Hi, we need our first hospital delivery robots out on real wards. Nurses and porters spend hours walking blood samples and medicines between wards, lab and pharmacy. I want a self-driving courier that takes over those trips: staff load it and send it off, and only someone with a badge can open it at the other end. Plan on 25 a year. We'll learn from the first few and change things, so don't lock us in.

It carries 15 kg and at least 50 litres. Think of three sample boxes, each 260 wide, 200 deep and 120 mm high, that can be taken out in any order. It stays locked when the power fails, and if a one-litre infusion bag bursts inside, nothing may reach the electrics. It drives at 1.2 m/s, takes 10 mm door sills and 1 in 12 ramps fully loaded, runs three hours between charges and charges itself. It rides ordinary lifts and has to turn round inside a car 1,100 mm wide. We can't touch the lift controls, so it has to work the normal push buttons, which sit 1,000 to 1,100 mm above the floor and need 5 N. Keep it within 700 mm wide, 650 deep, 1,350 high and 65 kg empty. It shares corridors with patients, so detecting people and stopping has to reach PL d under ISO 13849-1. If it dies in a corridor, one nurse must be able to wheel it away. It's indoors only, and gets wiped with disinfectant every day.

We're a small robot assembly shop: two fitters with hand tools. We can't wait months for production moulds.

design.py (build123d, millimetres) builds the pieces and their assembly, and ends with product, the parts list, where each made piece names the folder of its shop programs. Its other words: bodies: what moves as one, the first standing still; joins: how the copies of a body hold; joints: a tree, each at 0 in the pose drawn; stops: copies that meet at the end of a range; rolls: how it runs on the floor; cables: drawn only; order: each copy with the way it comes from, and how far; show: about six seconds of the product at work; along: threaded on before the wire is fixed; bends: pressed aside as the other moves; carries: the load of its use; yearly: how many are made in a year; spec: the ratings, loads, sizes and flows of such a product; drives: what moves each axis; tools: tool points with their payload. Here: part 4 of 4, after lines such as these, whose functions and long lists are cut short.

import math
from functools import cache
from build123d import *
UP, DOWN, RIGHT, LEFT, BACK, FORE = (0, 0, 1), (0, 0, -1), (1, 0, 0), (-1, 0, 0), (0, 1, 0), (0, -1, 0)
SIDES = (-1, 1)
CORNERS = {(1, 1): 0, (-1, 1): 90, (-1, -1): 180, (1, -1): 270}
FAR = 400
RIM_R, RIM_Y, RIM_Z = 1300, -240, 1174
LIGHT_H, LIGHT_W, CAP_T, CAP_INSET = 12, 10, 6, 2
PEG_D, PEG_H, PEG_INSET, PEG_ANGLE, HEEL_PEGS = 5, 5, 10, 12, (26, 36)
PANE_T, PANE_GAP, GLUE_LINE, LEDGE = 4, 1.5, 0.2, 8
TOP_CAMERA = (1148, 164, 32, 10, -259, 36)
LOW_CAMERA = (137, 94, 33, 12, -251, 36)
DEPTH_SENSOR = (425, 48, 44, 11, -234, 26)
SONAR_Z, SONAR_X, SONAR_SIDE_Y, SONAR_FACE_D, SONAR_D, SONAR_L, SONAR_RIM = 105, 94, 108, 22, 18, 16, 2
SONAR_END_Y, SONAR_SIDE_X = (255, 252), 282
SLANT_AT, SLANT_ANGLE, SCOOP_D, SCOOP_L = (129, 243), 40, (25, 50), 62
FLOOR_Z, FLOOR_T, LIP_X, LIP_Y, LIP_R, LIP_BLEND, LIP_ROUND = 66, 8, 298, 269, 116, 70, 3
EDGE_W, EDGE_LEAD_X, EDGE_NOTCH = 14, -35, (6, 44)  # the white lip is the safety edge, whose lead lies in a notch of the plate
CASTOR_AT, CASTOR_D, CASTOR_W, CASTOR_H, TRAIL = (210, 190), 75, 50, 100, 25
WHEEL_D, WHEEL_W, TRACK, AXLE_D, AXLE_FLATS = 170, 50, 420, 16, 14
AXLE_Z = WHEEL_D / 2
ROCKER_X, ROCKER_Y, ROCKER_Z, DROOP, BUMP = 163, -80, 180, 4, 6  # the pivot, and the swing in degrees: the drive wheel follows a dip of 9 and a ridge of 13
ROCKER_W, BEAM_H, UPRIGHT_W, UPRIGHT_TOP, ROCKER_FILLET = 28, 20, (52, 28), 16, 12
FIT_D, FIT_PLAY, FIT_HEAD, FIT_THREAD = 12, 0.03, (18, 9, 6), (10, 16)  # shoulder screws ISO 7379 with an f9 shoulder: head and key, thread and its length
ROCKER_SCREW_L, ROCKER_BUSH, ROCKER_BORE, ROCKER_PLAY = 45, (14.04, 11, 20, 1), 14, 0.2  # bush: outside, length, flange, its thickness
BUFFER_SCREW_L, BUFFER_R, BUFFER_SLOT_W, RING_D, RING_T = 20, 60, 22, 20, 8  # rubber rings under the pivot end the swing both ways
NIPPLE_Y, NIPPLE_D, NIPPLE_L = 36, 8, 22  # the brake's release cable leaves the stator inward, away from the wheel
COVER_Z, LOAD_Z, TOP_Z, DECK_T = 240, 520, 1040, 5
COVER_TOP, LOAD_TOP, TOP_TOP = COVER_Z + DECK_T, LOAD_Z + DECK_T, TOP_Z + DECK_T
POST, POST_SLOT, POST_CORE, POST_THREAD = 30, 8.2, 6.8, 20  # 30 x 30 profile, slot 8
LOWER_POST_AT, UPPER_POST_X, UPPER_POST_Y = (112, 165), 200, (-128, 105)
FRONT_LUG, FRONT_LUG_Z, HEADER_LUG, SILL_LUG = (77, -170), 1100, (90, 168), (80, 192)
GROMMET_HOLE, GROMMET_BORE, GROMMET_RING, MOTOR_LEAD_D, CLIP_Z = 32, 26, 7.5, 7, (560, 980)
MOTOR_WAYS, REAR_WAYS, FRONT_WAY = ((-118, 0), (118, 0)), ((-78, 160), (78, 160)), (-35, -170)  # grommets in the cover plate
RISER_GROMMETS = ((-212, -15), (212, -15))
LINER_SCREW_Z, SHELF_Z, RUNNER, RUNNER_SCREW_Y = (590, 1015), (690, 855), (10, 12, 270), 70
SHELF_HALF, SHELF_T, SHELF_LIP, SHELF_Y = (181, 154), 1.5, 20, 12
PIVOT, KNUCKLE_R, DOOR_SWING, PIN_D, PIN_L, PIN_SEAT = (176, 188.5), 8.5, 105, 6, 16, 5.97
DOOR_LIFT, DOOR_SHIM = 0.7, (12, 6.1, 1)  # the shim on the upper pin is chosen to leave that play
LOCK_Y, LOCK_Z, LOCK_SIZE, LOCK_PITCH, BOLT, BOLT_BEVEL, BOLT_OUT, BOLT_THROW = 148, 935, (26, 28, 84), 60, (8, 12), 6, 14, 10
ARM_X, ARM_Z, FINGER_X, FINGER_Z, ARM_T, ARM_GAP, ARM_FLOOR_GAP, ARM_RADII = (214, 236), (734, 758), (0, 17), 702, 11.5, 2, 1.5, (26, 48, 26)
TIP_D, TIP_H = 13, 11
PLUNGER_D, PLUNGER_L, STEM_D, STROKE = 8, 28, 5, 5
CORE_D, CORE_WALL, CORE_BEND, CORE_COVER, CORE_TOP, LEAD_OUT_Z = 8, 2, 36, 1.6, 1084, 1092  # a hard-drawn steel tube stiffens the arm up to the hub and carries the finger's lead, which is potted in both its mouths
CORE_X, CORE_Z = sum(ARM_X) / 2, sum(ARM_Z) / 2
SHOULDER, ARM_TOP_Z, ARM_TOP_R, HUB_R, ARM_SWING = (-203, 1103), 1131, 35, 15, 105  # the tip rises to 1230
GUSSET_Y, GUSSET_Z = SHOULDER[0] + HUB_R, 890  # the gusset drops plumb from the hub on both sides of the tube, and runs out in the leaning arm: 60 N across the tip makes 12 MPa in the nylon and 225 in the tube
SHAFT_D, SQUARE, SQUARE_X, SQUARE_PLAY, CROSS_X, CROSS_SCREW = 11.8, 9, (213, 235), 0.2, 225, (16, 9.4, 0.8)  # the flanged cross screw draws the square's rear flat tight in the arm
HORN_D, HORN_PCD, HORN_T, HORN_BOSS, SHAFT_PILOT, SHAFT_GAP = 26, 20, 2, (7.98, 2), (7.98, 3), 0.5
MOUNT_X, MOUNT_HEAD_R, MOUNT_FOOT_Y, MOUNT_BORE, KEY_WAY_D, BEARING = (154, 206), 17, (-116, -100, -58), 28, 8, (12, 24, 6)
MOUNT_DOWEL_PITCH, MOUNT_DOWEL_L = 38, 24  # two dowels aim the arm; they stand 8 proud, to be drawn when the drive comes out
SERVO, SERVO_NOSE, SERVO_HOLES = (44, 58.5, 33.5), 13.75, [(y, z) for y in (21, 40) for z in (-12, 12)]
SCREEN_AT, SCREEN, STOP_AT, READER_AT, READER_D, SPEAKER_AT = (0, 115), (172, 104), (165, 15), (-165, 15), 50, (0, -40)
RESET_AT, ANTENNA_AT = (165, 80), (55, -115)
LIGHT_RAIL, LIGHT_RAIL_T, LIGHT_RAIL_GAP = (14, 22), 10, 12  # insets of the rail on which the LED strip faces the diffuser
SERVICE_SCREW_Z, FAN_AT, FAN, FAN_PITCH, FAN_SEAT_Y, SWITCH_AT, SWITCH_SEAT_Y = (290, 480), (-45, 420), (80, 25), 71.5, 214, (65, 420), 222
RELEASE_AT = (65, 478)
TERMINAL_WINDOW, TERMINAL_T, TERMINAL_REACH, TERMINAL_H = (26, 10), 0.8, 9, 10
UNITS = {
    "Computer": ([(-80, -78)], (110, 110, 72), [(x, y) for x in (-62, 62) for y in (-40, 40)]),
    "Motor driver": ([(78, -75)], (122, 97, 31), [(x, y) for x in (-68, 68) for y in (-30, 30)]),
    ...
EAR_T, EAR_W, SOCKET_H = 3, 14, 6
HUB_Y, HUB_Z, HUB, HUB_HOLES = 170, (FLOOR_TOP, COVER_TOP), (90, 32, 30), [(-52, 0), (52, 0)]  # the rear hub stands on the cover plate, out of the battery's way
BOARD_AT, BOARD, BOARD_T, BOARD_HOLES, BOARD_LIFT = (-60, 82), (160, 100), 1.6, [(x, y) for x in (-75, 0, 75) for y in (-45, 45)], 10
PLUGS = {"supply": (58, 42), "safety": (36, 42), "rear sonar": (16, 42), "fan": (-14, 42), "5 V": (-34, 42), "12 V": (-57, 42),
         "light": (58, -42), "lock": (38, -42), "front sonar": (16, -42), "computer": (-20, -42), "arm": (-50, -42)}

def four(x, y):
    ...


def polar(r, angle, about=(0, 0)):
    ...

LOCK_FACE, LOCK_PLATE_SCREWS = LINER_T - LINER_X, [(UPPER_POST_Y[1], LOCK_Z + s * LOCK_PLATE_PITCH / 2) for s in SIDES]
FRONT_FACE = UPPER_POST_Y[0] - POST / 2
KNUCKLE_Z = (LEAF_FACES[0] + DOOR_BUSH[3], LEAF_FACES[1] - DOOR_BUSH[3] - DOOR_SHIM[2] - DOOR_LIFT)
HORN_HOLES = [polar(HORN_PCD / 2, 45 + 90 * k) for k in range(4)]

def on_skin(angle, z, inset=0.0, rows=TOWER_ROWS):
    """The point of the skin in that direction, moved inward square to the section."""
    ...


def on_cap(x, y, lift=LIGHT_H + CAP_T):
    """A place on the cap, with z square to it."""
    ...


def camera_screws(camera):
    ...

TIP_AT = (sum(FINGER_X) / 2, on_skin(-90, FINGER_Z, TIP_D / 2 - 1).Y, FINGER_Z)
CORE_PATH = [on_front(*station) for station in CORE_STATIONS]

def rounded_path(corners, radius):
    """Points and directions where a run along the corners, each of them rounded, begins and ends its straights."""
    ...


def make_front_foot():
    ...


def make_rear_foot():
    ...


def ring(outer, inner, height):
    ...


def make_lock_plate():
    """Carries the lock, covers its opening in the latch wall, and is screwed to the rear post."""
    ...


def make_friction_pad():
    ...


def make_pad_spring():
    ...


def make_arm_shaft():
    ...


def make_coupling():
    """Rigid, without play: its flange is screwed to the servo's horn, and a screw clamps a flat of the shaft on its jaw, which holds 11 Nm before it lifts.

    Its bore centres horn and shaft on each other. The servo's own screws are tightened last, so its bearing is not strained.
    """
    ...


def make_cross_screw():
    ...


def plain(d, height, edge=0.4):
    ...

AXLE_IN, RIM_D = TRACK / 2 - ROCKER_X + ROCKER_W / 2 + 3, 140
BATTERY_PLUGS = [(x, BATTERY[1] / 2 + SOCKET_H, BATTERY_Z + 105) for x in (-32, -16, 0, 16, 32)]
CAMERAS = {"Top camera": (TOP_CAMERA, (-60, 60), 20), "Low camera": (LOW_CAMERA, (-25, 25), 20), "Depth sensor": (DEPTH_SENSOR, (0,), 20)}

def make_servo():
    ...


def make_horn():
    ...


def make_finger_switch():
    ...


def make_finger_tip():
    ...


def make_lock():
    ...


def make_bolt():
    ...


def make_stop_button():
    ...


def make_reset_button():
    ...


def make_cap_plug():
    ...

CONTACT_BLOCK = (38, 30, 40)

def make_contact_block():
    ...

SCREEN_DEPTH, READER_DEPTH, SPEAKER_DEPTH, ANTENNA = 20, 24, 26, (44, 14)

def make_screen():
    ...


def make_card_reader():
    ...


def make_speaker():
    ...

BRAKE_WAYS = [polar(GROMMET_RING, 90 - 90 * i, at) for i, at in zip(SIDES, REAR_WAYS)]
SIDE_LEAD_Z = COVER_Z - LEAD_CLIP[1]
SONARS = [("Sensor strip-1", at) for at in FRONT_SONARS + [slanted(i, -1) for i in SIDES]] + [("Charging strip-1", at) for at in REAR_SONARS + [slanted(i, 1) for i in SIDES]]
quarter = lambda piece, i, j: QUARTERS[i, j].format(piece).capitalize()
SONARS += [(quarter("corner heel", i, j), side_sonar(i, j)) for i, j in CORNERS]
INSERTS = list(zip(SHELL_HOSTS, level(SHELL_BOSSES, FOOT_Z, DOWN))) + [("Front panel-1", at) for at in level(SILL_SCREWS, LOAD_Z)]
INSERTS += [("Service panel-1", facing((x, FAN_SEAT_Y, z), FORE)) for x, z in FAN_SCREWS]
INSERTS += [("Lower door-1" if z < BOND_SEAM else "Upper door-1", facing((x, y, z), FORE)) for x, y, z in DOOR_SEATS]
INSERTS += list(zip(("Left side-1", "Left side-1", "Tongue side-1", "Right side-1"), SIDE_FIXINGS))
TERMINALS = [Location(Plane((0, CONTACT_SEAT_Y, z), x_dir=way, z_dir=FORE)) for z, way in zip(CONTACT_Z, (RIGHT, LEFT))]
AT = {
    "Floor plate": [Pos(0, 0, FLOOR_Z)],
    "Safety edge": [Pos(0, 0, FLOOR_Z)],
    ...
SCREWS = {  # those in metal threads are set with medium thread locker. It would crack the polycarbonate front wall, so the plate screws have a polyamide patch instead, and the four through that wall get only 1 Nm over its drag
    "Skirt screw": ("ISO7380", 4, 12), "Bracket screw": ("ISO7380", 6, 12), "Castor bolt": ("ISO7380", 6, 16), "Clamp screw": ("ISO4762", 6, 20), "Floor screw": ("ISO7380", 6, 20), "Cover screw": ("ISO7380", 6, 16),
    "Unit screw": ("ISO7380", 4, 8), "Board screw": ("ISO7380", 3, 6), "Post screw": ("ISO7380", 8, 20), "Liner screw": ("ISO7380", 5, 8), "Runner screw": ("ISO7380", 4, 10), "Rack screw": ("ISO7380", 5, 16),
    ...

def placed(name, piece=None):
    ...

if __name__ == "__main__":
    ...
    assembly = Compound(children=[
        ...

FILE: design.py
        *placed("Door shim", ring(*DOOR_SHIM)),  # Door shim
        *placed("Friction pad", make_friction_pad()),  # Friction pad
        *placed("Pad spring", make_pad_spring()),  # Pad spring
        *placed("Door screw"),  # Door screw
        *placed("Lock plate", make_lock_plate()),  # Lock plate
        *placed("Lock", make_lock()),  # Lock
        *placed("Bolt", make_bolt()),  # Bolt
        *placed("Lock screw"),  # Lock screw
        *placed("Finger switch", make_finger_switch()),  # Finger switch
        *placed("Finger tip", make_finger_tip()),  # Finger tip
        *placed("Arm shaft", make_arm_shaft()),  # Arm shaft
        *placed("Bearing inner", ring(15.8, BEARING[0], BEARING[2])),  # Bearing inner
        *placed("Bearing outer", ring(BEARING[1], 15.9, BEARING[2])),  # Bearing outer
        *placed("Coupling", make_coupling()),  # Coupling
        *placed("Jaw screw"),  # Jaw screw
        *placed("Servo", make_servo()),  # Servo
        *placed("Horn", make_horn()),  # Horn
        *placed("Horn screw"),  # Horn screw
        *placed("Servo screw"),  # Servo screw
        *placed("Mount screw"),  # Mount screw
        *placed("Mount dowel", plain(PIN_D, MOUNT_DOWEL_L)),  # Mount dowel
        *placed("Cross screw", make_cross_screw()),  # Cross screw
        *placed("Antenna", plain(*ANTENNA, 1)),  # Antenna
        *placed("Front foot", make_front_foot()),  # Front foot
        *placed("Rear foot", make_rear_foot()),  # Rear foot
        *placed("Cap screw"),  # Cap screw
        *placed("Cap plug", make_cap_plug()),  # Cap plug
        *placed("Screen", make_screen()),  # Screen
        *placed("Card reader", make_card_reader()),  # Card reader
        *placed("Speaker", make_speaker()),  # Speaker
        *placed("Stop button", make_stop_button()),  # Stop button
        *placed("Stop block", make_contact_block()),  # Stop block
        *placed("Reset button", make_reset_button()),  # Reset button
        *placed("Reset block", make_contact_block()),  # Reset block
    ])


# ---------------------------------------------------------------- The product


def every(name, *numbers):
    return [f"{name}-{k}" for k in numbers or range(1, len(AT[name]) + 1)]


def where(name, test):
    return [copy for copy, at in zip(every(name), AT[name]) if test(at.position)]


def put(copies, way=UP, travel=60):
    return {"put": [copies] if isinstance(copies, str) else copies, "from": list(way), "travel": travel}


def axially(copies, travel=40):
    """Steps for screws, inserts and the like: each comes along its own axis."""
    ways = {}
    for copy in copies:
        name, _, k = copy.rpartition("-")
        ways.setdefault(tuple(round(v, 4) + 0.0 for v in Plane(AT[name][int(k) - 1]).z_dir), []).append(copy)
    return [put(some, way, travel) for way, some in ways.items()]


def group(name, first, *steps):
    return {"group": name, "steps": [{"put": [first] if isinstance(first, str) else first}, *steps]}


def held_by(host, name, hosts):
    return [copy for copy, (piece, _) in zip(every(name), hosts) if piece == host]


def fitted(host):
    """Steps that give a printed panel its inserts and sensors."""
    return axially(held_by(host, "Insert", INSERTS), 12) + axially(held_by(host, "Sonar", SONARS), 100)


def with_camera(name, k):
    return [put([name + "-1", *every(name + " lens")], FORE, 60), *axially(every("Camera screw", 2 * k - 1, 2 * k), 15)]


def made(material, finish, folder=None):
    return lambda name: {"folder": folder or name.lower().replace(" ", "_"), "material": material, "finish": finish}


def bought(what, finish, grams, material=None, **more):
    return {"bought": what, "finish": finish, "grams": grams, **({"material": material} if material else {}), **more}


def thread(d, start, end, male=False):
    return {"male": male, "d": d, "pitch": {2.5: 0.45, 3: 0.5, 4: 0.7, 5: 0.8, 6: 1, 10: 1.5, 22: 1}[d], "from": list(start), "to": list(end)}


WHITE, BLACK = "#f4f3f0 paint", "black plastic"
MADE = [
    (made("PA12", WHITE), ("Corner shell", "Mirrored corner shell", "Corner heel", "Mirrored corner heel", "Lobe cover", "Mirrored lobe cover", "Wheel cover", "Sensor strip", "Charging strip", "Front panel", "Service panel", "Left side", "Tongue side", "Right side",
                           "Upper left side", "Upper right side", "Side hatch", "Surround", "Header", "Lower door", "Upper door", "Arm")),
    (made("PA12", BLACK), ("Skirt", "Bezel", "Front foot", "Rear foot")),
    (made("aluminium 5052-H32", "aluminium"), ("Floor plate", "Cover plate", "Load deck", "Top deck", "Latch wall", "Hinge wall", "Door plate", "Shelf", "Grid", "Battery shoe")),
    (made("aluminium 5052-H32", "#5a2a82 paint"), ("Reveal", "Sill")),
    (made("aluminium 6061-T6", "aluminium"), ("Rocker", "Yoke", "Axle cap", "Spacer", "Rack bar", "Runner", "Arm mount", "Coupling")),
    (made("aluminium 6063-T6", "aluminium"), ("Lower post", "Upper post")),
    (made("structural steel S355", "zinc steel"), ("Castor bracket", "Outrigger")),
    (made("steel C45", "blackened steel"), ("Arm shaft",)),
    (made("stainless steel 304", "stainless steel"), ("Hinge leaf", "Strike", "Lock plate", "Arm core")),
    (made("spring steel", "blackened steel"), ("Pad spring",)),
    (made("acetal (POM)", "white plastic"), ("Friction pad",)),
    (made("rubber EPDM", "black rubber"), ("Bumper strip", "Stop ring", "Battery mat")),
    (made("foam", "dark grey foam"), ("Gasket",)),
    (made("brass C360", "nickel"), ("Contact",)),
    (made("ABS", "#f4f3f0 plastic"), ("Cap", "Light rail", "Tub")),
    (made("acrylic", "#f6fbff plastic"), ("Diffuser",)),
    (made("PC", "#2e1c38 clear"), ("Window",)),
    (made("PC", "clear"), ("Front wall",)),
    (made("FR4", "green"), ("Controller board",)),
]
HUB_MOTOR = "brushless hub motor 170 mm, 24 V 150 W, 5 Nm rated, 12 Nm peak, with bearings, Hall sensors, 4096-count encoder and a spring-applied brake of 5 Nm with cable release"
CASTOR, SERVO_NAME, LOCK_NAME = "twin-wheel swivel castor 75 mm, plate 60 x 60, 70 kg", "smart servo 12 V, gearbox 270:1, 10.6 Nm stall, absolute encoder, RS485", "gear-motor lock actuator 24 V 8 W, pulls 40 N, bevelled latch bolt sprung out with 5 N, holds 500 N, with door sensor and release cord"
PLUNGER = "sprung touch plunger 8 x 28 with rubber tip, stroke 5, 8 to 12 N, normally closed contact 24 V 20 mA"
CAMERA_NAMES = {"Top camera": ("stereo camera, baseline 120, 12 V 2 W over coax", 240), "Low camera": ("stereo camera, baseline 50, 12 V 2 W over coax", 150), "Depth sensor": ("time-of-flight depth sensor, USB 5 V 2 W", 60)}
BOUGHT = {
    **{name: {"bought": f"{standard} M{d:g}x{length}"} for name, (standard, d, length) in SCREWS.items()},
    "Castor nut": {"bought": "ISO7040 M6"}, "Insert": {"bought": "INSERT M4x8"}, "Magnet": {"bought": "MAGNET 6x3"}, "Pivot pin": {"bought": "ISO2338 6x16"}, "Stop peg": {"bought": "ISO2338 6x24"},
    "Bearing inner": {"bought": "BEARING 6901"}, "Bearing outer": {"bought": "BEARING 6901"},
    "Yoke dowel": {"bought": "ISO2338 6x16"}, "Mount dowel": {"bought": "ISO2338 6x24"},
    "Rocker bush": bought("flanged plain bush 12 x 14 x 12, steel lined with PTFE", "steel", 5, "steel"),
    **{name: bought(f"shoulder screw ISO 7379 12 x {length}, M10, hardened and ground", "steel", grams, "steel", threads=[thread(FIT_THREAD[0], (0, 0, -length), (0, 0, -length - FIT_THREAD[1]), True)])
       for name, length, grams in (("Rocker screw", ROCKER_SCREW_L, 65), ("Buffer screw", BUFFER_SCREW_L, 43))},
    "Cross screw": bought("flanged button head screw ISO 7380-2 M4 x 16", "blackened steel", 2, "steel", threads=[thread(4, (0, 0, 0), (0, 0, -CROSS_SCREW[0]), True)]),
    "Window seal": bought("MS polymer glazing sealant for polycarbonate and paint, gunned in and tooled smooth", "black rubber", 28, "rubber", flexible=True),
    "Safety edge": bought("pressure-sensitive safety edge 14 x 8, self-adhesive, made to length, 24 V 10 mA, with 8k2 end resistor", "#f4f3f0 plastic", 210, "TPE"),
    "Glazing tape": bought("double-sided foam glazing tape 6 x 2", "black foam", 10, "foam", flexible=True), "Cap plug": bought("snap-in blanking plug for hole 13, panel 6", "#f4f3f0 plastic", 0.6, "PA6"),
    "Sleeve": bought("distance sleeve 8 x 4.3 x 4", "aluminium", 0.4, "aluminium"), "Ring terminal": bought("angled crimp ring terminal M4, 2.5 mm2", "tin", 1.5, "copper"),
    "Slot nut": bought("slot nut M5 for slot 8, with spring ball", "zinc steel", 5, "steel", threads=[thread(5, (0, 0, -0.6), (0, 0, -6.2))]),
    "Board standoff": bought("hexagon standoff M3 x 10, male-female", "brass", 2, "brass", threads=[thread(3, (0, 0, 0), (0, 0, -5), True), thread(3, (0, 0, BOARD_LIFT), (0, 0, BOARD_LIFT - 7))]),
    "Front standoff": bought("hexagon standoff M4 x 55, male-female", "zinc steel", 18, "steel", threads=[thread(4, (0, 0, 0), (0, 0, -6), True), thread(4, (0, 0, FRONT_LUG_Z - TOP_TOP), (0, 0, FRONT_LUG_Z - TOP_TOP - 9))]),
    "Door bush": bought("flanged bronze plain bush 6 x 8 x 12", "bronze", 3, "phosphor bronze"), "Door shim": bought("shim ring DIN 988 6 x 12 x 1", "steel", 0.7, "steel"),
    "Grommet": bought("rubber grommet for hole 32, panel 5", "black rubber", 5, "rubber"), "Motor grommet": bought("split strain-relief grommet for hole 32, panel 5, cable 7", "black rubber", 9, "rubber"),
    "Cable clip": bought("self-adhesive releasable cable clip 26", BLACK, 5), "Lead clip": bought("self-adhesive cable clip 6", BLACK, 2),
    "Castor plate": bought(CASTOR, "zinc steel", 130, "steel"), "Castor fork": bought(CASTOR, "zinc steel", 150, "steel"), "Castor wheel": bought(CASTOR, "dark grey rubber", 160, "TPU"),
    "Hub stator": bought(HUB_MOTOR, "steel", 1450, "steel"), "Hub rotor": bought(HUB_MOTOR, "black paint", 1150, "aluminium"), "Tyre": bought(HUB_MOTOR, "dark grey rubber", 400, "rubber"),
    "Battery": bought("LiFePO4 battery pack 25.6 V 20 Ah, 30 A peak, with BMS protection, thermistor, charge port, CAN and handle", "#1f5fbf plastic", 5400),
    "Battery strap": bought("hook-and-loop strap 25 mm", "black fabric", 15, "fabric", flexible=True),
    "Computer": bought("embedded computer 12 V 30 W with heat sink, Wi-Fi and 4G", "dark grey paint", 900, "aluminium"),
    "Motor driver": bought("dual hub-motor servo driver 24 V, 2 x 15 A, CAN, with separate logic supply, brake outputs, quick-stop and limit inputs", "black paint", 430, "aluminium"),
    "Safety relay": bought("configurable two-channel safety relay 24 V 3 W, with inputs for safety edge, protective fields, speed, reset and feedback, and delayed outputs", "yellow plastic", 280),
    "Speed monitor": bought("safe speed monitor for two axes, PL d, 24 V 2 W, with three limits and direction", "yellow plastic", 200),
    "Contactor": bought("DC contactor 50 A with mirror contact, coil 24 V 2 W", BLACK, 190), "Precharge resistor": bought("wirewound resistor 47 ohm 25 W in an aluminium case", "aluminium", 20, "aluminium"),
    "Fuse holder": bought("fuse holder with fuse 30 A 58 V", BLACK, 45),
    "Board fuse": bought("fuse holder with fuse 10 A 58 V", BLACK, 45), "Converter 24 V": bought("buck-boost DC-DC converter 18 to 36 V to 24 V 1 A, current-limited, potted", "aluminium", 70, "aluminium"),
    "Converter 12 V": bought("DC-DC converter 24 V to 12 V 10 A, current-limited, potted", "aluminium", 180, "aluminium"), "Converter 5 V": bought("DC-DC converter 24 V to 5 V 2 A, current-limited, potted", "aluminium", 100, "aluminium"),
    "Inertial unit": bought("inertial measuring unit, USB 5 V 0.3 W", "orange paint", 30), "Sonar hub": bought("two-channel safety evaluation unit for eight ultrasonic sensors, PL d, 5 V 2 W, with two protective fields and RS485", "yellow plastic", 120),
    "Sonar": bought("self-testing ultrasonic sensor for the safety evaluation unit, 5 V 0.1 W, potted", "#e6e4df plastic", 9),
    **{name: bought(what, "#141414 paint", grams, "aluminium", threads=[thread(3, (x, y - 3, z), (x, y - 10, z)) for x, y, z in camera_screws(CAMERAS[name][0])]) for name, (what, grams) in CAMERA_NAMES.items()},
    **{name + " lens": bought(what, "#3a3f46 paint", 2, "glass") for name, (what, _) in CAMERA_NAMES.items()},
    "Fan": bought("fan 80 x 80 x 25, 24 V 2 W", BLACK, 85),
    "Main switch": bought("rotary main switch, 22 mm operator", "#c0281e plastic", 25, threads=[thread(22, (0, 0, -2), (0, 0, -16), True)]),
    "Switch block": bought("main switch contact block 40 A 48 V with ring nut", BLACK, 60, threads=[thread(22, (0, 0, 0), (0, 0, -14))]),
    "Stop button": bought("emergency stop button, 22 mm operator, 40 mm head", "#d01818 plastic", 35, threads=[thread(22, (0, 0, -2), (0, 0, -CAP_T - 12), True)]),
    "Stop block": bought("stop switch contact block, two normally closed, 24 V 3 A, with ring nut", "yellow plastic", 40, threads=[thread(22, (0, 0, 0), (0, 0, -14))]),
    "Reset button": bought("reset push button, 22 mm operator", "#1f5fbf plastic", 15, threads=[thread(22, (0, 0, -2), (0, 0, -CAP_T - 12), True)]),
    "Reset block": bought("reset switch contact block, normally open, 24 V 3 A, with ring nut", BLACK, 30, threads=[thread(22, (0, 0, 0), (0, 0, -14))]),
    "Release handle": bought("turn-to-lock pull handle, 22 mm operator, stroke 25", "#e8b800 plastic", 45, threads=[thread(22, (0, 0, -2), (0, 0, -16), True)]),
    "Release block": bought("splitter for two Bowden cables, with ring nut and a normally closed switch 24 V 3 A", BLACK, 70, threads=[thread(22, (0, 0, 0), (0, 0, -14))]),
    "Lock": bought(LOCK_NAME, "stainless steel", 260, "steel", threads=[thread(4, (0, 0, s * LOCK_PITCH / 2), (-9, 0, s * LOCK_PITCH / 2)) for s in SIDES]), "Bolt": bought(LOCK_NAME, "stainless steel", 12, "steel"),
    "Servo": bought(SERVO_NAME, "#202020 paint", 155, "aluminium", threads=[thread(2.5, (z, y, 0), (z, y, -6)) for y, z in SERVO_HOLES]),
    "Horn": bought(SERVO_NAME, "aluminium", 10, "aluminium", threads=[thread(2.5, (*p, HORN_T), (*p, HORN_T - 6)) for p in HORN_HOLES]),
    "Finger switch": bought(PLUNGER, "stainless steel", 7, "steel"), "Finger tip": bought(PLUNGER, "black rubber", 3, "steel"),
    "Antenna": bought("self-adhesive puck antenna, Wi-Fi and 4G", BLACK, 25), "Screen": bought("7 inch panel touch screen 12 V 5 W with adhesive gasket", "#101418 plastic", 380),
    "Card reader": bought("panel RFID card reader, USB 5 V 1 W, with adhesive gasket", BLACK, 50), "Speaker": bought("speaker 4 ohm 3 W with adhesive gasket", BLACK, 60),
    "LED strip": bought("self-adhesive LED strip 24 V 12 W", "white plastic", 45, flexible=True),
}

CASTOR_NAMES = [f"{'rear' if j > 0 else 'front'} {'right' if i > 0 else 'left'}" for i, j in CORNERS]
DRIVE_NAMES = ("left", "right")
FRONT_CASTORS = dict(zip((3, 4), DRIVE_NAMES))
BODIES, JOINTS, STOPS = {"frame": []}, [], []
ORDER = [{"put": ["Floor plate-1"]}, put(every("Yoke dowel"), UP, 20), put(every("Lead clip", 1, 2), UP, 20), put("Safety edge-1", DOWN, 80)]
for k, (i, (castor, name)) in enumerate(zip(SIDES, FRONT_CASTORS.items()), 1):
    pair, bolts = (2 * k - 1, 2 * k), range(4 * castor - 3, 4 * castor + 1)
    BODIES[f"{name} rocker"] = [f"Rocker-{k}", f"Axle cap-{k}", f"Hub stator-{k}", *every("Clamp screw", *pair), *every("Rocker bush", *pair),
                                f"Outrigger-{k}", *every("Outrigger screw", *pair), f"Castor plate-{castor}", *every("Castor bolt", *bolts), *every("Castor nut", *bolts)]
    BODIES[f"{name} wheel"] = [f"Hub rotor-{k}", f"Tyre-{k}"]
    JOINTS += [{"name": f"{name} suspension", "type": "hinge", "on": "frame", "moves": f"{name} rocker", "at": [i * ROCKER_X, ROCKER_Y, ROCKER_Z], "axis": RIGHT, "range": [-DROOP, BUMP], "holds_by": "load"},
               {"name": f"{name} wheel", "type": "hinge", "on": f"{name} rocker", "moves": f"{name} wheel", "at": [i * TRACK / 2, 0, AXLE_Z], "axis": RIGHT}]
    STOPS += [{"joint": f"{name} suspension", "at": end, "between": [f"Rocker-{k}", f"Stop ring-{2 * k}"]} for end in (-DROOP, BUMP)]
for k, (name, (x, y)) in enumerate(zip(CASTOR_NAMES, four(*CASTOR_AT)), 1):
    wheels, bolts = every("Castor wheel", k), range(4 * k - 3, 4 * k + 1)
    body, holder = (f"{FRONT_CASTORS[k]} rocker", f"Outrigger-{k - 2}") if k in FRONT_CASTORS else ("frame", f"Castor bracket-{k}")
    BODIES |= {f"{name} fork": [f"Castor fork-{k}"], f"{name} castor": wheels}
    JOINTS += [{"name": f"{name} swivel", "type": "hinge", "on": body, "moves": f"{name} fork", "at": [x, y, CASTOR_H - 9], "axis": UP},
               {"name": f"{name} roll", "type": "hinge", "on": f"{name} fork", "moves": f"{name} castor", "at": [x, y + TRAIL, CASTOR_D / 2], "axis": RIGHT}]
    ORDER += [group(f"{name} castor", holder, put([f"Castor plate-{k}", f"Castor fork-{k}", *wheels], DOWN, 40), put(every("Castor bolt", *bolts), UP, 20),
                    *({"put": [nut], "path": [[0, 0, -11], [*out, 0]]} for nut, out in zip(every("Castor nut", *bolts), four(80, 80))))]
    if k not in FRONT_CASTORS:
        ORDER += [{"put": [f"@{name} castor"], "path": [[0, 0, 2], [0, -TRAIL, 0], [0, 0, 110]]}, *axially(every("Bracket screw", *bolts))]
for k, (i, name) in enumerate(zip(SIDES, DRIVE_NAMES), 1):
    pair, outward = (2 * k - 1, 2 * k), (i, 0, 0)
    ORDER += [group(f"{name} rocker", f"Rocker-{k}", *(put(bush, (i * s, 0, 0), 20) for s, bush in zip(SIDES, every("Rocker bush", *pair)))),
              group(f"{name} drive", f"Yoke-{k}", put(f"@{name} rocker", BACK, 170), *(put(ring_, outward, 50) for ring_ in every("Stop ring", *pair)), put([f"Rocker screw-{k}", f"Buffer screw-{k}"], outward, 70),
                    put([f"Hub stator-{k}", f"Hub rotor-{k}", f"Tyre-{k}"], DOWN, 140), put(f"Axle cap-{k}", DOWN, 30), *axially(every("Clamp screw", *pair)),
                    put(f"@front {name} castor", DOWN), *axially(every("Outrigger screw", *pair))),
              put(f"@{name} drive", UP, 120)]
BODIES["arm"] = ["Arm-1", "Arm core-1", "Finger switch-1", "Arm shaft-1", *every("Bearing inner"), "Coupling-1", "Jaw screw-1", "Horn-1", "Cross screw-1", *every("Horn screw")]
BODIES["finger"] = ["Finger tip-1"]
BODIES["door"] = ["Lower door-1", "Upper door-1", "Door plate-1", "Strike-1", *every("Door screw"), *every("Door bush"), "Door shim-1", *every("Stop peg"), *every("Friction pad"), *every("Pad spring"),
                  *held_by("Lower door-1", "Insert", INSERTS), *held_by("Upper door-1", "Insert", INSERTS)]
BODIES["bolt"] = ["Bolt-1"]
JOINTS += [{"name": "arm", "type": "hinge", "on": "frame", "moves": "arm", "at": [ARM_X[0], *SHOULDER], "axis": LEFT, "range": [0, ARM_SWING]},
           {"name": "finger", "type": "slide", "on": "arm", "moves": "finger", "at": list(TIP_AT), "axis": UP, "range": [0, STROKE], "holds_by": "load"},
           {"name": "latch", "type": "slide", "on": "frame", "moves": "bolt", "at": [LOCK_FACE, LOCK_Y, LOCK_Z], "axis": LEFT, "range": [0, BOLT_THROW]},
           {"name": "door", "type": "hinge", "on": "frame", "moves": "door", "at": [*PIVOT, KNUCKLE_Z[0]], "axis": DOWN, "range": [0, DOOR_SWING], "after": {"latch": BOLT_THROW}, "holds_by": ["Friction pad-1", "Hinge leaf-1"]}]
STOPS += [{"joint": "door", "at": 0, "between": ["Door plate-1", "Gasket-1"]}, {"joint": "door", "at": DOOR_SWING, "between": ["Stop peg-1", "Hinge leaf-1"]}]

between = lambda low, high: lambda p: low < p.Z < high
ORDER += [
    put(every("Spacer")), *axially(every("Floor screw")),
    put("Battery mat-1"), put(["Battery shoe-1", "Sonar hub-1"], UP, 180), *axially(where("Unit screw", between(0, COVER_Z))), put("Bumper strip-1", UP, 180), put(every("Sleeve"), UP, 20),
    group("cover", "Cover plate-1", put(every("Motor grommet") + every("Grommet", 1, 2, 3)), put(every("Lead clip", 3, 4), DOWN, 20), put(every("Lower post")), *axially(every("Post screw", 1, 2, 3, 4))), put("@cover"), *axially(every("Cover screw")),
    put([*(copy for name in UNITS for copy in every(name)), "Sonar hub-2"], UP, 300), *axially(where("Unit screw", between(COVER_Z, LOAD_Z))), put(every("Board standoff")), put("Controller board-1", UP, 300), *axially(every("Board screw")),
    put(every("Slot nut", 1, 2, 3, 4), UP, 260),
    put("Battery-1", BACK, FAR + 40), {"put": ["Battery strap-1"], "in_place": "tied"},  # it is changed the same way, with the service panel and the charging strip unscrewed from the rear
]
for i, j in CORNERS:
    shell, heel = quarter("corner shell", i, j), quarter("corner heel", i, j)
    ORDER += [group(shell, heel, *fitted(heel), put(shell, UP, 20)), put("@" + shell, (i, j, 0), 160)]
ORDER += [group("front panel", "Front panel-1", *fitted("Front panel-1"), *with_camera("Depth sensor", 3)), put("@front panel", FORE, 120), *axially(where("Lug screw", between(0, LOAD_Z)))]
for j, strip, steps in ((-1, "Sensor strip-1", with_camera("Low camera", 2)), (1, "Charging strip-1", [put(every("Contact"), BACK, 30), *axially(every("Contact screw"), 20), put(every("Ring terminal"), FORE, 20), *axially(every("Terminal screw"), 20)])):
    lobes = [quarter("lobe cover", i, j) for i in SIDES]
    ORDER += [group(strip, strip, *(put(lobe, (i, 0, 0), 30) for i, lobe in zip(SIDES, lobes)), *(step for host in (strip, *lobes) for step in fitted(host)), *steps), put("@" + strip, (0, j, 0), 120)]
for cover, way in zip(every("Wheel cover"), (RIGHT, LEFT)):
    ORDER += [group(cover, cover, *fitted(cover)), put("@" + cover, way, 80)]
ORDER += [
    *axially(every("Shell screw")), *axially(every("Strip screw"), 80), put(every("Skirt"), DOWN, 70), *axially(every("Skirt screw")),
    *(group(wall, wall, put(every("Runner", 2 * k - 1, 2 * k), (-i, 0, 0), 50), *axially(every("Runner screw", *range(4 * k - 3, 4 * k + 1))), put(f"Gasket-{k}", BACK, 20), put(every("Cable clip", 2 * k - 1, 2 * k), (i, 0, 0), 20))
      for k, wall, i in ((1, "Latch wall-1", -1), (2, "Hinge wall-1", 1))),
    group("lock", "Lock plate-1", put(["Lock-1", "Bolt-1"], LEFT), *axially(every("Lock screw"))),
    *(group(half, half, *fitted(half), put([f"Door bush-{k}", f"Stop peg-{k}", f"Pad spring-{k}"], way, 25), put(f"Friction pad-{k}", way, 20)) for k, half, way in ((1, "Lower door-1", DOWN), (2, "Upper door-1", UP))),
    *(group(leaf, leaf, put(f"Pivot pin-{k}", way, 20)) for k, leaf, way in ((1, "Hinge leaf-1", UP), (2, "Hinge leaf-2", DOWN))),
    group("door", "@Lower door-1", put("@Upper door-1"), put("Strike-1", FORE, 20), put("Door plate-1", FORE, 80), *axially(every("Door screw")), put("Door shim-1", UP, 10), put("@Hinge leaf-1", DOWN, 30)),
    group("cabinet", "Load deck-1", put(every("Grommet", 4, 5)), put(every("Upper post")), *axially(every("Post screw", 9, 10, 11, 12)),
          put(every("Slot nut", *range(5, 19)), UP, 480), put("@Latch wall-1", UP, 530), put("@Hinge wall-1", UP, 530), *axially(every("Liner screw")), put("@lock", RIGHT, 50), *axially(every("Plate screw", 1, 2)),
          {**put("@door", BACK, 120), "aside": {"Bolt-1": [-BOLT_THROW, 0, 0]}}, *axially(every("Leaf screw", 1, 2), 20)),  # the latch holds the door up until the top deck is on
    put("@cabinet", UP, 80), *axially(every("Post screw", 5, 6, 7, 8)),
    {"put": ["Tub-1"], "path": [[0, 0, 20], [0, -FAR, 0]]}, put("Front wall-1", UP, 530), put(every("Reveal"), UP, 560), *axially(every("Plate screw", 3, 4, 5, 6)),
    put("Sill-1"), *axially(every("Sill screw")), put(every("Rack bar")),
    group("left shell", "Left side-1", *fitted("Left side-1")), put("@left shell", LEFT, 160),
    group("right shell", "Tongue side-1", put("Right side-1", BACK, 20), *fitted("Tongue side-1"), *fitted("Right side-1")), put("@right shell", RIGHT, 420),
    *({"put": every("Side screw", 2 * k - 1, 2 * k), "path": [[-i * 80, 0, 0], [0, 0, 560]]} for k, i in enumerate(SIDES, 1)),
    put("Grid-1", UP, 530),
    *({"put": [shelf], "turn": {"at": [-SHELF_HALF[0], 0, z + SHELF_LIP], "axis": list(FORE), "angle": 60}, "path": [[40, 0, 0], [0, 0, FAR]]} for shelf, z in zip(every("Shelf"), SHELF_Z)),
    put("@Hinge leaf-2", UP, 60),
    group("top deck", "Top deck-1", put(every("Grommet", 6, 7)), put(every("Front standoff")), put(every("Antenna"))), put("@top deck", UP, 80), *axially(every("Post screw", 13, 14, 15, 16) + every("Rack screw") + every("Leaf screw", 3, 4)),
    group("upper left shell", "Upper left side-1", put(every("Magnet", 1, 2), LEFT, 20)),
    *({"put": [shell], "path": [[0, 0, PEG_H + 3], [i * 160, 0, 0]]} for i, shell in zip(SIDES, ("@upper left shell", "Upper right side-1"))),
    put("Header-1", BACK), group("surround", "Surround-1", *with_camera("Top camera", 1), put("Bezel-1", FORE, 20)), put("@surround", FORE, 140), *axially(where("Lug screw", between(LOAD_Z, RIM_Z))),
    group("arm", "Arm-1", put("Arm core-1", BACK, 90), put(["Finger switch-1", "Finger tip-1"], DOWN, 40)), put("@arm", FORE, 120),
    group("servo", ["Servo-1", "Horn-1"], put("Coupling-1", RIGHT, 20), *axially(every("Horn screw"))),
    group("arm shaft", "Arm shaft-1", *(put([f"Bearing inner-{k}", f"Bearing outer-{k}"], way, 40) for k, way in ((1, LEFT), (2, RIGHT)))),
    group("arm drive", "Arm mount-1", put("@arm shaft", LEFT, 80), put("@servo", LEFT, 30), put("Jaw screw-1", UP, 40), *axially(every("Servo screw"), 50)),
    {"put": ["@arm drive"], "path": [[-23, 0, 0], [0, 50, 0], [0, 0, 160]]}, put(every("Mount dowel"), UP, 30), *axially(every("Mount screw") + every("Cross screw"), 20),
    group("cap", "Cap-1", *axially(["Screen-1", "Card reader-1", "Stop button-1", "Reset button-1"]), *({**step, "from": [-v for v in step["from"]]} for step in axially(["Stop block-1", "Reset block-1", "Speaker-1"])),
          put(every("Front foot") + every("Rear foot"), DOWN, 40), put("Light rail-1", DOWN, 160), {"put": ["LED strip-1"], "in_place": "wound"}, put("Diffuser-1", DOWN, 160)),
    put("@cap", UP, 160), put(every("Cap screw"), UP, 160), *axially(every("Cap plug"), 15),
    put("Glazing tape-1", FORE, 100), put("Window-1", FORE, 100), {"put": ["Window seal-1"], "in_place": "poured"},
    group("hatch", "Side hatch-1", put(every("Magnet", 3, 4), RIGHT, 10)), put("@hatch", LEFT, 30),  # it lies flush, and is drawn with a suction cup
    group("service panel", "Service panel-1", *fitted("Service panel-1"), put("Fan-1", FORE), *axially(every("Fan screw")), put(["Main switch-1", "Release handle-1"], BACK), put(["Switch block-1", "Release block-1"], FORE)),
    put("@service panel", BACK, 120), *axially(every("Service screw"), 60),
]

# Panels and the arm's core are bonded with epoxy; tub, sensors and rubber parts with a sealant that can be cut. A side shell or the surround comes off once the window's seal and tape are cut.
BONDED = [*((quarter("corner shell", i, j), quarter("corner heel", i, j)) for i, j in CORNERS), ("Bumper strip-1", "Floor plate-1"), ("Battery mat-1", "Floor plate-1"), ("Gasket-1", "Latch wall-1"), ("Gasket-2", "Hinge wall-1"), ("Left side-1", "Upper left side-1"), ("Tongue side-1", "Right side-1"),
          ("Tongue side-1", "Upper right side-1"), ("Right side-1", "Upper right side-1"), ("Finger switch-1", "Arm-1"), ("Arm core-1", "Arm-1"), ("Bezel-1", "Surround-1"), ("Lower door-1", "Upper door-1"),
          *((seal, host) for seal in ("Glazing tape-1", "Window seal-1") for host in ("Window-1", "Surround-1", "Left side-1", "Tongue side-1", "Front panel-1")), *((quarter("lobe cover", i, j), "Charging strip-1" if j > 0 else "Sensor strip-1") for i, j in CORNERS),
          *((copy, "Cap-1") for copy in ("Diffuser-1", "Light rail-1", "Screen-1", "Card reader-1", "Speaker-1", *every("Front foot"), *every("Rear foot"))), ("LED strip-1", "Light rail-1"),
          *((copy, "Top deck-1") for copy in every("Antenna")), *zip(every("Cable clip"), ["Latch wall-1"] * 2 + ["Hinge wall-1"] * 2), *zip(every("Magnet"), ["Upper left side-1"] * 2 + ["Side hatch-1"] * 2)]
BONDED += [*((copy, host) for copy, (host, _) in zip(every("Sonar"), SONARS)), *zip(every("Lead clip"), ["Floor plate-1"] * 2 + ["Cover plate-1"] * 2),
           *((f"{name}-{k}", host) for name in ("Door bush", "Stop peg") for k, host in ((1, "Lower door-1"), (2, "Upper door-1")))]
BONDED += [("Safety edge-1", "Floor plate-1"), *(("Tub-1", wall) for wall in ("Load deck-1", "Latch wall-1", "Hinge wall-1", "Front wall-1")),
           *((ring_, "Arm mount-1") for ring_ in every("Bearing outer"))]
PRESSED = [*((copy, host) for copy, (host, _) in zip(every("Insert"), INSERTS)), *zip(every("Pivot pin"), every("Hinge leaf")),
           *((ring_, "Arm shaft-1") for ring_ in every("Bearing inner")), *((f"Rocker bush-{k}", f"Rocker-{(k + 1) // 2}") for k in range(1, 5)),
           *((pin, "Floor plate-1") for pin in every("Yoke dowel")), *((pin, "Top deck-1") for pin in every("Mount dowel"))]
JOINS = [[a, b, "glue"] for a, b in BONDED] + [[a, b, "press"] for a, b in PRESSED] + [["Battery strap-1", copy, "tie"] for copy in ("Battery-1", "Floor plate-1")]
JOINS += [["Grid-1", "Tub-1", "rests"]] + [[f"Shelf-{k}", f"Runner-{k + side}", "rests"] for k in (1, 2) for side in (0, 2)] + [[f"Magnet-{k}", f"Magnet-{k + 2}", "magnet"] for k in (1, 2)] + [[copy, "Cap-1", "snap"] for copy in every("Cap plug")]

BEND, BOWDEN_BEND = 3.5, 8  # a cable's bend radius, in diameters
RED, DARK, GREY, ORANGE = "#c0281e plastic", "black rubber", "grey plastic", "orange plastic"


def drawn(d, finish, stations, starts_on, carried):
    """A cable through the stations. So many of the first are carried by the body that it starts on."""
    stations = [here for here, before in zip(stations, [None] + stations) if not before or (here[0] - before[0]).length > 0.5]
    return {"d": d, "finish": finish, "through": [[starts_on if k < carried else "frame", [round(v, 2) for v in p], [round(v, 3) for v in way]] for k, (p, way) in enumerate(stations)]}


def cable(d, finish, corners, starts_on="frame", bend=BEND, carried=3):
    return drawn(d, finish, rounded_path(corners, bend * d), starts_on, carried)


def socket(name, along, copy=1):
    middles, size, _ = UNITS[name]
    x, y = middles[copy - 1]
    return [(x + along, y, COVER_TOP + size[2] + SOCKET_H)]


def plug(name, along=0):
    return [(BOARD_AT[0] + PLUGS[name][0] + along, BOARD_AT[1] + PLUGS[name][1], COVER_TOP + BOARD_LIFT + BOARD_T)]


def across(start, height, end):
    """Two ends, each given from its terminal on, joined by a level run through the electronics bay."""
    rise = lambda way: [p for p in way if len(p) == 3] + [(*way[-1][:2], height)]
    return rise(start) + rise(end)[::-1]


def through(grommet_at, angle, way, height):
    """A way that ends by entering a grommet from that height, at its own place in the bore."""
    place = grommet_at if angle is None else polar(GROMMET_RING, angle, grommet_at)
    return [*way, (*place, height), place]


def under_cap(at, depth, lift=LIGHT_H + CAP_T):
    return [tuple((on_cap(*at, lift) * Pos(0, 0, -z)).position) for z in (depth, depth + 25)]


def behind(camera_sizes, run):
    z, _, _, _, y, depth = camera_sizes
    return [(0, y + depth + SOCKET_H + k, z) for k in (0, run)]

def from_battery(k, run):
    x, y, z = BATTERY_PLUGS[k]
    return [(x, y, z), (x, y + run, z)]


def hub_socket(x, j):
    return (x, j * HUB_Y, HUB_Z[j > 0] + HUB[2] + SOCKET_H)


def sonar_lead(at):
    """From the back of a sensor to its hub: over the rear castors' brackets, or in a clip under the cover plate over the rocker."""
    x, y, _ = at.origin
    i, j = (x > 0) - (x < 0), 1 if y > 0 else -1
    rank = (0, SONAR_X, SLANT_AT[0], SONAR_SIDE_X).index(round(abs(x)))
    start, turn, height = at.origin - at.z_dir * SONAR_L, at.origin - at.z_dir * (SONAR_L + (12 if rank else 45)), SONAR_Z + 20 + 4 * rank
    way, end = [tuple(start), tuple(turn), (turn.X, turn.Y, height)], hub_socket(10 * i * rank, j)
    if j < 0:
        over_rocker = [(turn.X, y, SIDE_LEAD_Z), (i * 110, y, SIDE_LEAD_Z), (i * 110, y, height)]
        return [*way[:2], *(over_rocker if rank == 3 else way[2:]), (*end[:2], height), end]
    way.append((i * 115, y if rank == 3 else 180, height))
    return across(through(REAR_WAYS[i > 0], 90 - i * (-30, 30, 150)[rank - 1], way, height), end[2] + 32 - 5 * rank, [end])


def from_motor(i):
    x, grommet_x = i * (TRACK / 2 - AXLE_IN), MOTOR_WAYS[i > 0][0]
    return through((grommet_x, 0), None, [(x, 0, AXLE_Z), (grommet_x, 0, AXLE_Z), (grommet_x, 0, AXLE_Z + 40), (grommet_x, 30, AXLE_Z + 85)], COVER_Z - 20)


def from_panel(at, x, run):
    """From the back of a block in the service panel."""
    x, y, z = at[0] + x, SWITCH_SEAT_Y - 4 - CONTACT_BLOCK[2], at[1]
    return [(x, y, z), (x, y - run, z), (x, y - run)]


def brake_release(i):
    """From the motor's nipple inward, in a bow that takes up the rocker's swing to a clip on the floor plate, and up into the bay."""
    x, y = BRAKE_WAYS[i > 0]
    start, turn, _ = from_panel(RELEASE_AT, 12 * i, 60)
    return [(i * (ROCKER_X + ROCKER_W / 2 - NIPPLE_L), NIPPLE_Y, AXLE_Z), (x, NIPPLE_Y, AXLE_Z), (x, y, AXLE_Z), (x, y, 320), (*turn[:2], 400), turn, start]


def finger_lead(d):
    """From the finger's switch through the arm's core, out under the hub, and to the riser in a loop, of which the swing takes up 50."""
    x, y, z = TIP_AT
    top, crown = tuple(CORE_PATH[0]), LEAD_OUT_Z + 35
    loop = [top, (*top[:2], LEAD_OUT_Z), (CORE_X, GUSSET_Y + 10, LEAD_OUT_Z), (CORE_X, GUSSET_Y + 10, SHOULDER[1] + 5), (CORE_X, GUSSET_Y + 25, crown), (CORE_X, FRONT_FACE + 5, crown), (CORE_X, FRONT_FACE + 20, LEAD_OUT_Z)]
    in_arm = rounded_path([(x, y, z + PLUNGER_L), (x, y, CORE_Z), CORE_PATH[-1]], BEND * d)[:-1] + rounded_path(CORE_PATH[::-1], CORE_BEND)
    onward = rounded_path(across(through(RIGHT_RISER, 330, loop, LEAD_OUT_Z), 440, socket("Motor driver", 12)), BEND * d)
    return drawn(d, GREY, in_arm + onward[1:7] + onward[9:], "arm", len(in_arm) + 6)


LEFT_WAY, RIGHT_WAY = REAR_WAYS
LEFT_RISER, RIGHT_RISER = RISER_GROMMETS
LOCK_SOCKET = (LOCK_FACE - LOCK_SIZE[0] / 2, LOCK_Y, LOCK_Z - LOCK_SIZE[2] / 2 - SOCKET_H)
SERVO_SOCKET = (MOUNT_X[0] - SERVO[0] / 2, SHOULDER[0] + SERVO[1] - SERVO_NOSE + SOCKET_H, SHOULDER[1])
LIGHT_END = (on_skin(180, RIM_Z, LIGHT_RAIL[0] - GLUE_LINE).X, 0, on_cap(0, 0, LIGHT_H / 2).position.Z)
FAN_END = (FAN_AT[0] + 25, FAN_SEAT_Y - FAN[1] / 2, FAN_AT[1] - FAN[0] / 2)
EDGE_LEAD = [(EDGE_LEAD_X, EDGE_W - LIP_Y + run, FLOOR_Z + FLOOR_T / 2 + rise) for run, rise in ((0, 0), (36, 0), (55, 30), (55, 90))]
CORD_WAY, CORD_END = polar(GROMMET_BORE / 2 - 2, 150, LEFT_RISER), (-LOWER_POST_AT[0] - POST / 2, LOWER_POST_AT[1] - 10, LOAD_Z - 25)
RELEASE_CORD = [*((LOCK_FACE - LOCK_SIZE[0] + 4, LOCK_Y - 8, LOCK_Z - LOCK_SIZE[2] / 2 - run) for run in (0, 30)), (-232, 110, 790), (*CORD_WAY, 640), (*CORD_WAY, CORD_END[2]), (CORD_END[0] - 30, *CORD_END[1:]), CORD_END]
from_antenna = lambda i: [(i * ANTENNA_AT[0], y, TOP_TOP + ANTENNA[1] / 2) for y in (ANTENNA_AT[1] + ANTENNA[0] / 2, RISER_GROMMETS[0][1])]

# Rails. 25.6 V, 30 A: battery, main fuse, main switch; on through two contactors in series to the motor driver (2 x 15 A peak, 4 mm2), and beside them through a 10 A fuse to the controller board (8 A).
#   The first contactor charges the driver through the resistor, and the second bridges that a second later.
#   24 V, 1 A, regulated: its converter feeds the safety relay, and through it the speed monitor and the coils of both contactors and of the board's relay.
#   It also feeds the driver's logic with both encoders and the Hall sensors (3 W), so the speed monitor sees the wheels while the contactors are open. Bridges and brakes get power only through the contactors.
#   12 V, 10 A: its converter feeds the computer (with the screen and both stereo cameras) and, through the board's relay, the arm's servo. 5 V, 2 A: its converter feeds the two sonar hubs through the board.
#   The charging contacts go to the battery's own charge port, which its BMS keeps dead until the dock answers.
# Each hub motor has one cable to the motor driver: phases, Hall sensors, encoder and brake. The computer commands the driver and reads the battery by CAN; 0.1 s without a command stops the wheels.
# The stop button, the safety edge, the pulled brake release and too much speed for the free way ahead each trip the safety relay. It cuts the servo and gives the driver its quick stop at once, and 1.2 s later drops both contactors, which closes the brakes.
#   After a stop for the free way alone it starts again by itself, once the wheels have stood for 2 s with 200 free ahead; after any other, only on the reset button. Both mirror contacts must report open.
#   The driver's ramps, the quick stop too, are 1.2 m/s2; the brakes alone give 2.0 m/s2 empty and 1.6 laden, and hold the loaded robot on a ramp of 1 in 12.
#   Both sonar hubs report their protective fields to the relay, and the speed monitor the speed and direction of each wheel, from its encoder and Hall signals, which loop through the driver. The computer has no part in this.
#   Over 0.3 m/s, 950 must be free (from 1.2 m/s the robot stops in 180 + 600); over 0.1 m/s, 200 (45 + 38). Nearer than that it may only creep at 0.1 m/s, and stops in 4 + 4, within the safety edge's 10 of travel.
#   Backward, and at the corners in a turn on the spot, the limit is 0.3 m/s.
# The handle in the service panel opens both brakes by Bowden cables, with or without power, and stays out when turned.
# The finger's switch goes to the driver's forward limit input: creeping at 20 mm/s, the robot stops within 2 mm of the plunger's stroke.
# The board switches the lock, the rim light and the fan, pulsed to a mean of 24 V, and reads the door sensor and the safety relay. It shares an RS485 bus with the computer, the sonar hubs and the servo (with its encoder).
# Depth sensor, inertial unit, card reader, speaker and antennas plug into the computer. Each ultrasonic sensor plugs into the hub at its end of the robot.
# The lock's release cord ends on the rear left post, behind the service panel.
BAY_RUNS = [  # diameter, colour, one end, height of the run, other end
    (5, RED, through(RIGHT_WAY, 180, from_battery(4, 30), BATTERY_PLUGS[4][2]), 320, socket("Fuse holder", -18)),  # battery plus
    (5, RED, socket("Fuse holder", 18), 330, from_panel(SWITCH_AT, 10, 36)),
    (5, RED, from_panel(SWITCH_AT, -10, 36), 350, socket("Contactor", -16)),
    (5, RED, socket("Contactor", 16), 325, socket("Contactor", -16, 2)),
    (5, RED, socket("Contactor", 16, 2), 330, socket("Motor driver", 24)),
    (3, RED, socket("Contactor", -9, 2), 318, socket("Precharge resistor", -8)),
    (3, RED, socket("Contactor", 9, 2), 324, socket("Precharge resistor", 0)),
    (5, DARK, through(LEFT_WAY, 0, from_battery(0, 30), BATTERY_PLUGS[0][2]), 340, socket("Motor driver", 0)),  # battery minus
    (3, RED, socket("Contactor", -9), 330, socket("Board fuse", 18)),
    (3, RED, socket("Board fuse", -18), 335, plug("supply", 2)),
    (3, DARK, socket("Motor driver", -8), 320, plug("supply", -2)),
    (3, GREY, through(RIGHT_WAY, 240, [*from_battery(2, 18), (0, BATTERY_PLUGS[2][1] + 18, 210)], 210), 360, socket("Motor driver", -44)),  # CAN
    (3, GREY, socket("Motor driver", -52), 345, socket("Computer", 48)),
    (5, DARK, plug("12 V"), 320, socket("Converter 12 V", 14)),
    (5, DARK, plug("5 V"), 310, socket("Converter 5 V", 0)),
    (4, DARK, socket("Converter 12 V", -2), 350, socket("Computer", -48)),
    (4, GREY, plug("computer"), 350, socket("Computer", 8)),
    (3, DARK, plug("safety", -4), 305, socket("Converter 24 V", 12)),
    (3, DARK, socket("Converter 24 V", -12), 375, socket("Safety relay", -17)),
    (3, DARK, socket("Converter 24 V", -4), 310, socket("Motor driver", -36)),  # logic supply
    (4, GREY, plug("safety", 3), 370, socket("Safety relay", -12)),
    (3, DARK, socket("Safety relay", -7), 392, socket("Contactor", 4)),  # coil and mirror contact
    (3, DARK, socket("Safety relay", -2), 356, socket("Contactor", 2, 2)),
    (3, GREY, socket("Safety relay", -22), 356, socket("Motor driver", 36)),  # quick stop
    (3, GREY, through(FRONT_WAY, 90, EDGE_LEAD, 200), 385, socket("Safety relay", 3)),
    (3, GREY, from_panel(RELEASE_AT, 0, 14), 445, socket("Safety relay", 8)),
    (3, GREY, through(RIGHT_RISER, 135, under_cap(RESET_AT, CONTACT_BLOCK[2], LIGHT_H), 1070), 400, socket("Safety relay", 14)),
    (4, GREY, through(RIGHT_RISER, 45, under_cap(STOP_AT, CONTACT_BLOCK[2], LIGHT_H), 1085), 380, socket("Safety relay", 20)),
    (4, DARK, through(RIGHT_RISER, 270, [SERVO_SOCKET, (SERVO_SOCKET[0], -100, SHOULDER[1])], SHOULDER[1]), 390, plug("arm")),
    (4, DARK, through(LEFT_RISER, 120, [LOCK_SOCKET, (*LOCK_SOCKET[:2], 780), (-226, 130, 750), (-226, 60, 680)], 610), 400, plug("lock")),
    (3, DARK, through(LEFT_RISER, 180, [LIGHT_END, (LEFT_RISER[0] - 18, *LIGHT_END[1:])], 1100), 410, plug("light")),
    (3, DARK, [FAN_END, FAN_END[:2]], 325, plug("fan")),
    (3, GREY, through(FRONT_WAY, 270, [hub_socket(40, -1), (40, -HUB_Y, 215)], 215), 410, socket("Safety relay", 24)),  # protective fields
    (3, GREY, [hub_socket(5, 1)], 366, socket("Safety relay", -27)),
    (3, GREY, socket("Motor driver", 30), 372, socket("Speed monitor", -5)),  # encoder and Hall signals
    (3, GREY, socket("Motor driver", 55), 360, socket("Speed monitor", -14)),
    (3, GREY, socket("Speed monitor", 14), 356, socket("Safety relay", 28)),
    (4, GREY, [hub_socket(0, 1)], 315, plug("rear sonar")),
    (4, GREY, [hub_socket(-40, -1)], 370, plug("front sonar")),
    (3, DARK, through(LEFT_RISER, 240, [*behind(TOP_CAMERA, 50), (-170, -110, 1120)], 1120), 420, socket("Computer", -40)),
    (3, DARK, through(FRONT_WAY, 0, behind(LOW_CAMERA, 25), 190), 350, socket("Computer", 32)),
    (3, DARK, [*behind(DEPTH_SENSOR, 25), behind(DEPTH_SENSOR, 25)[1][:2]], 380, socket("Computer", 24)),
    (3, DARK, socket("Inertial unit", 0), 340, socket("Computer", 40)),
    (5, DARK, through(LEFT_RISER, 60, under_cap(SCREEN_AT, SCREEN_DEPTH), 1075), 480, socket("Computer", 0)),
    (3, DARK, through(LEFT_RISER, None, under_cap(READER_AT, READER_DEPTH), 1105), 440, socket("Computer", -8)),
    (3, DARK, through(LEFT_RISER, 300, under_cap(SPEAKER_AT, SPEAKER_DEPTH), 1095), 450, socket("Computer", -24)),
    (3, DARK, through(LEFT_RISER, 0, from_antenna(-1), 1065), 460, socket("Computer", -16)),
    (3, DARK, through(RIGHT_RISER, 180, from_antenna(1), 1065), 470, socket("Computer", 16)),
]
MOTOR_RUNS = [(-1, 380, -28), (1, 320, 48)]  # side, height of the run, socket
CABLES = [cable(d, finish, across(start, height, end)) for d, finish, start, height, end in BAY_RUNS]
CABLES += [cable(MOTOR_LEAD_D, ORANGE, across(from_motor(i), height, socket("Motor driver", along)), f"{DRIVE_NAMES[i > 0]} rocker") for i, height, along in MOTOR_RUNS]
CABLES += [cable(2.5, GREY, sonar_lead(at)) for _, at in SONARS]
CABLES += [cable(4, finish, [*(tuple((at * Pos(TERMINAL_REACH, 0, TERMINAL_H + run)).position) for run in (0, 16)), *from_battery(k, 40)[::-1]]) for finish, k, at in zip((RED, DARK), (3, 1), TERMINALS)]
CABLES += [cable(2, "steel", RELEASE_CORD)]
CABLES += [cable(5, DARK, brake_release(i), f"{name} rocker", BOWDEN_BEND, 1) for i, name in zip(SIDES, DRIVE_NAMES)]
CABLES += [finger_lead(2)]

product = {
    "name": "Hospital courier robot",
    "yearly": 25,
    "pieces": {**{name: describe(name) for describe, names in MADE for name in names}, **BOUGHT},
    "bodies": BODIES,
    "joins": JOINS,
    "joints": JOINTS,
    "stops": STOPS,
    "bends": [[gasket, "Door plate-1"] for gasket in every("Gasket")],
    "rolls": {"along": FORE, "wheels": [[f"{name} wheel", f"Tyre-{k}"] for k, name in enumerate(DRIVE_NAMES, 1)] + [[f"{name} roll", f"Castor wheel-{k}"] for k, name in enumerate(CASTOR_NAMES, 1)]},
    "drives": [*({"joint": f"{name} wheel", "by": [f"Hub stator-{k}", f"Hub rotor-{k}"], "rated": 5, "peak": 12, "speed": 810, "brake": True} for k, name in enumerate(DRIVE_NAMES, 1)),
               {"joint": "arm", "by": ["Servo-1", "Horn-1"], "rated": 2.1, "peak": 10.6, "speed": 90, "brake": False},  # the servo's current limit holds the swing to 8 N at the tip; the plunger limits the press
               {"joint": "latch", "by": ["Lock-1", "Bolt-1"], "rated": 40, "peak": 60, "speed": 35, "brake": False}],  # the bolt drags with about 10 N under the foam's push
    "tools": [{"on": "Load deck-1", "at": [0, 0, LOAD_TOP], "payload_kg": 15}, {"on": "Finger tip-1", "at": [TIP_AT[0], TIP_AT[1], FINGER_Z - TIP_H], "payload_kg": 0.2}],
    "carries": [{"on": [copy], "newtons": 50} for copy in ("Grid-1", *every("Shelf"))],
    "cables": CABLES,
    "order": ORDER,
    "show": [{"move": {"roll": 450}, "seconds": 1.5}, {"move": {"arm": 90}, "seconds": 1}, {"move": {"roll": 500}, "seconds": 0.4}, {"move": {"roll": 503, "finger": 3}, "seconds": 0.2}, {"light": True, "seconds": 0.2},
             {"move": {"roll": 400, "finger": 0}, "seconds": 0.4}, {"move": {"arm": 0}, "seconds": 1},
             {"move": {"latch": BOLT_THROW}, "seconds": 0.3}, {"move": {"door": DOOR_SWING}, "seconds": 1}, {"move": {"door": 0}, "seconds": 0.8}, {"move": {"latch": 0}, "seconds": 0.2}],
    "spec": {"grams": 55000, "volts": 25.6},
}
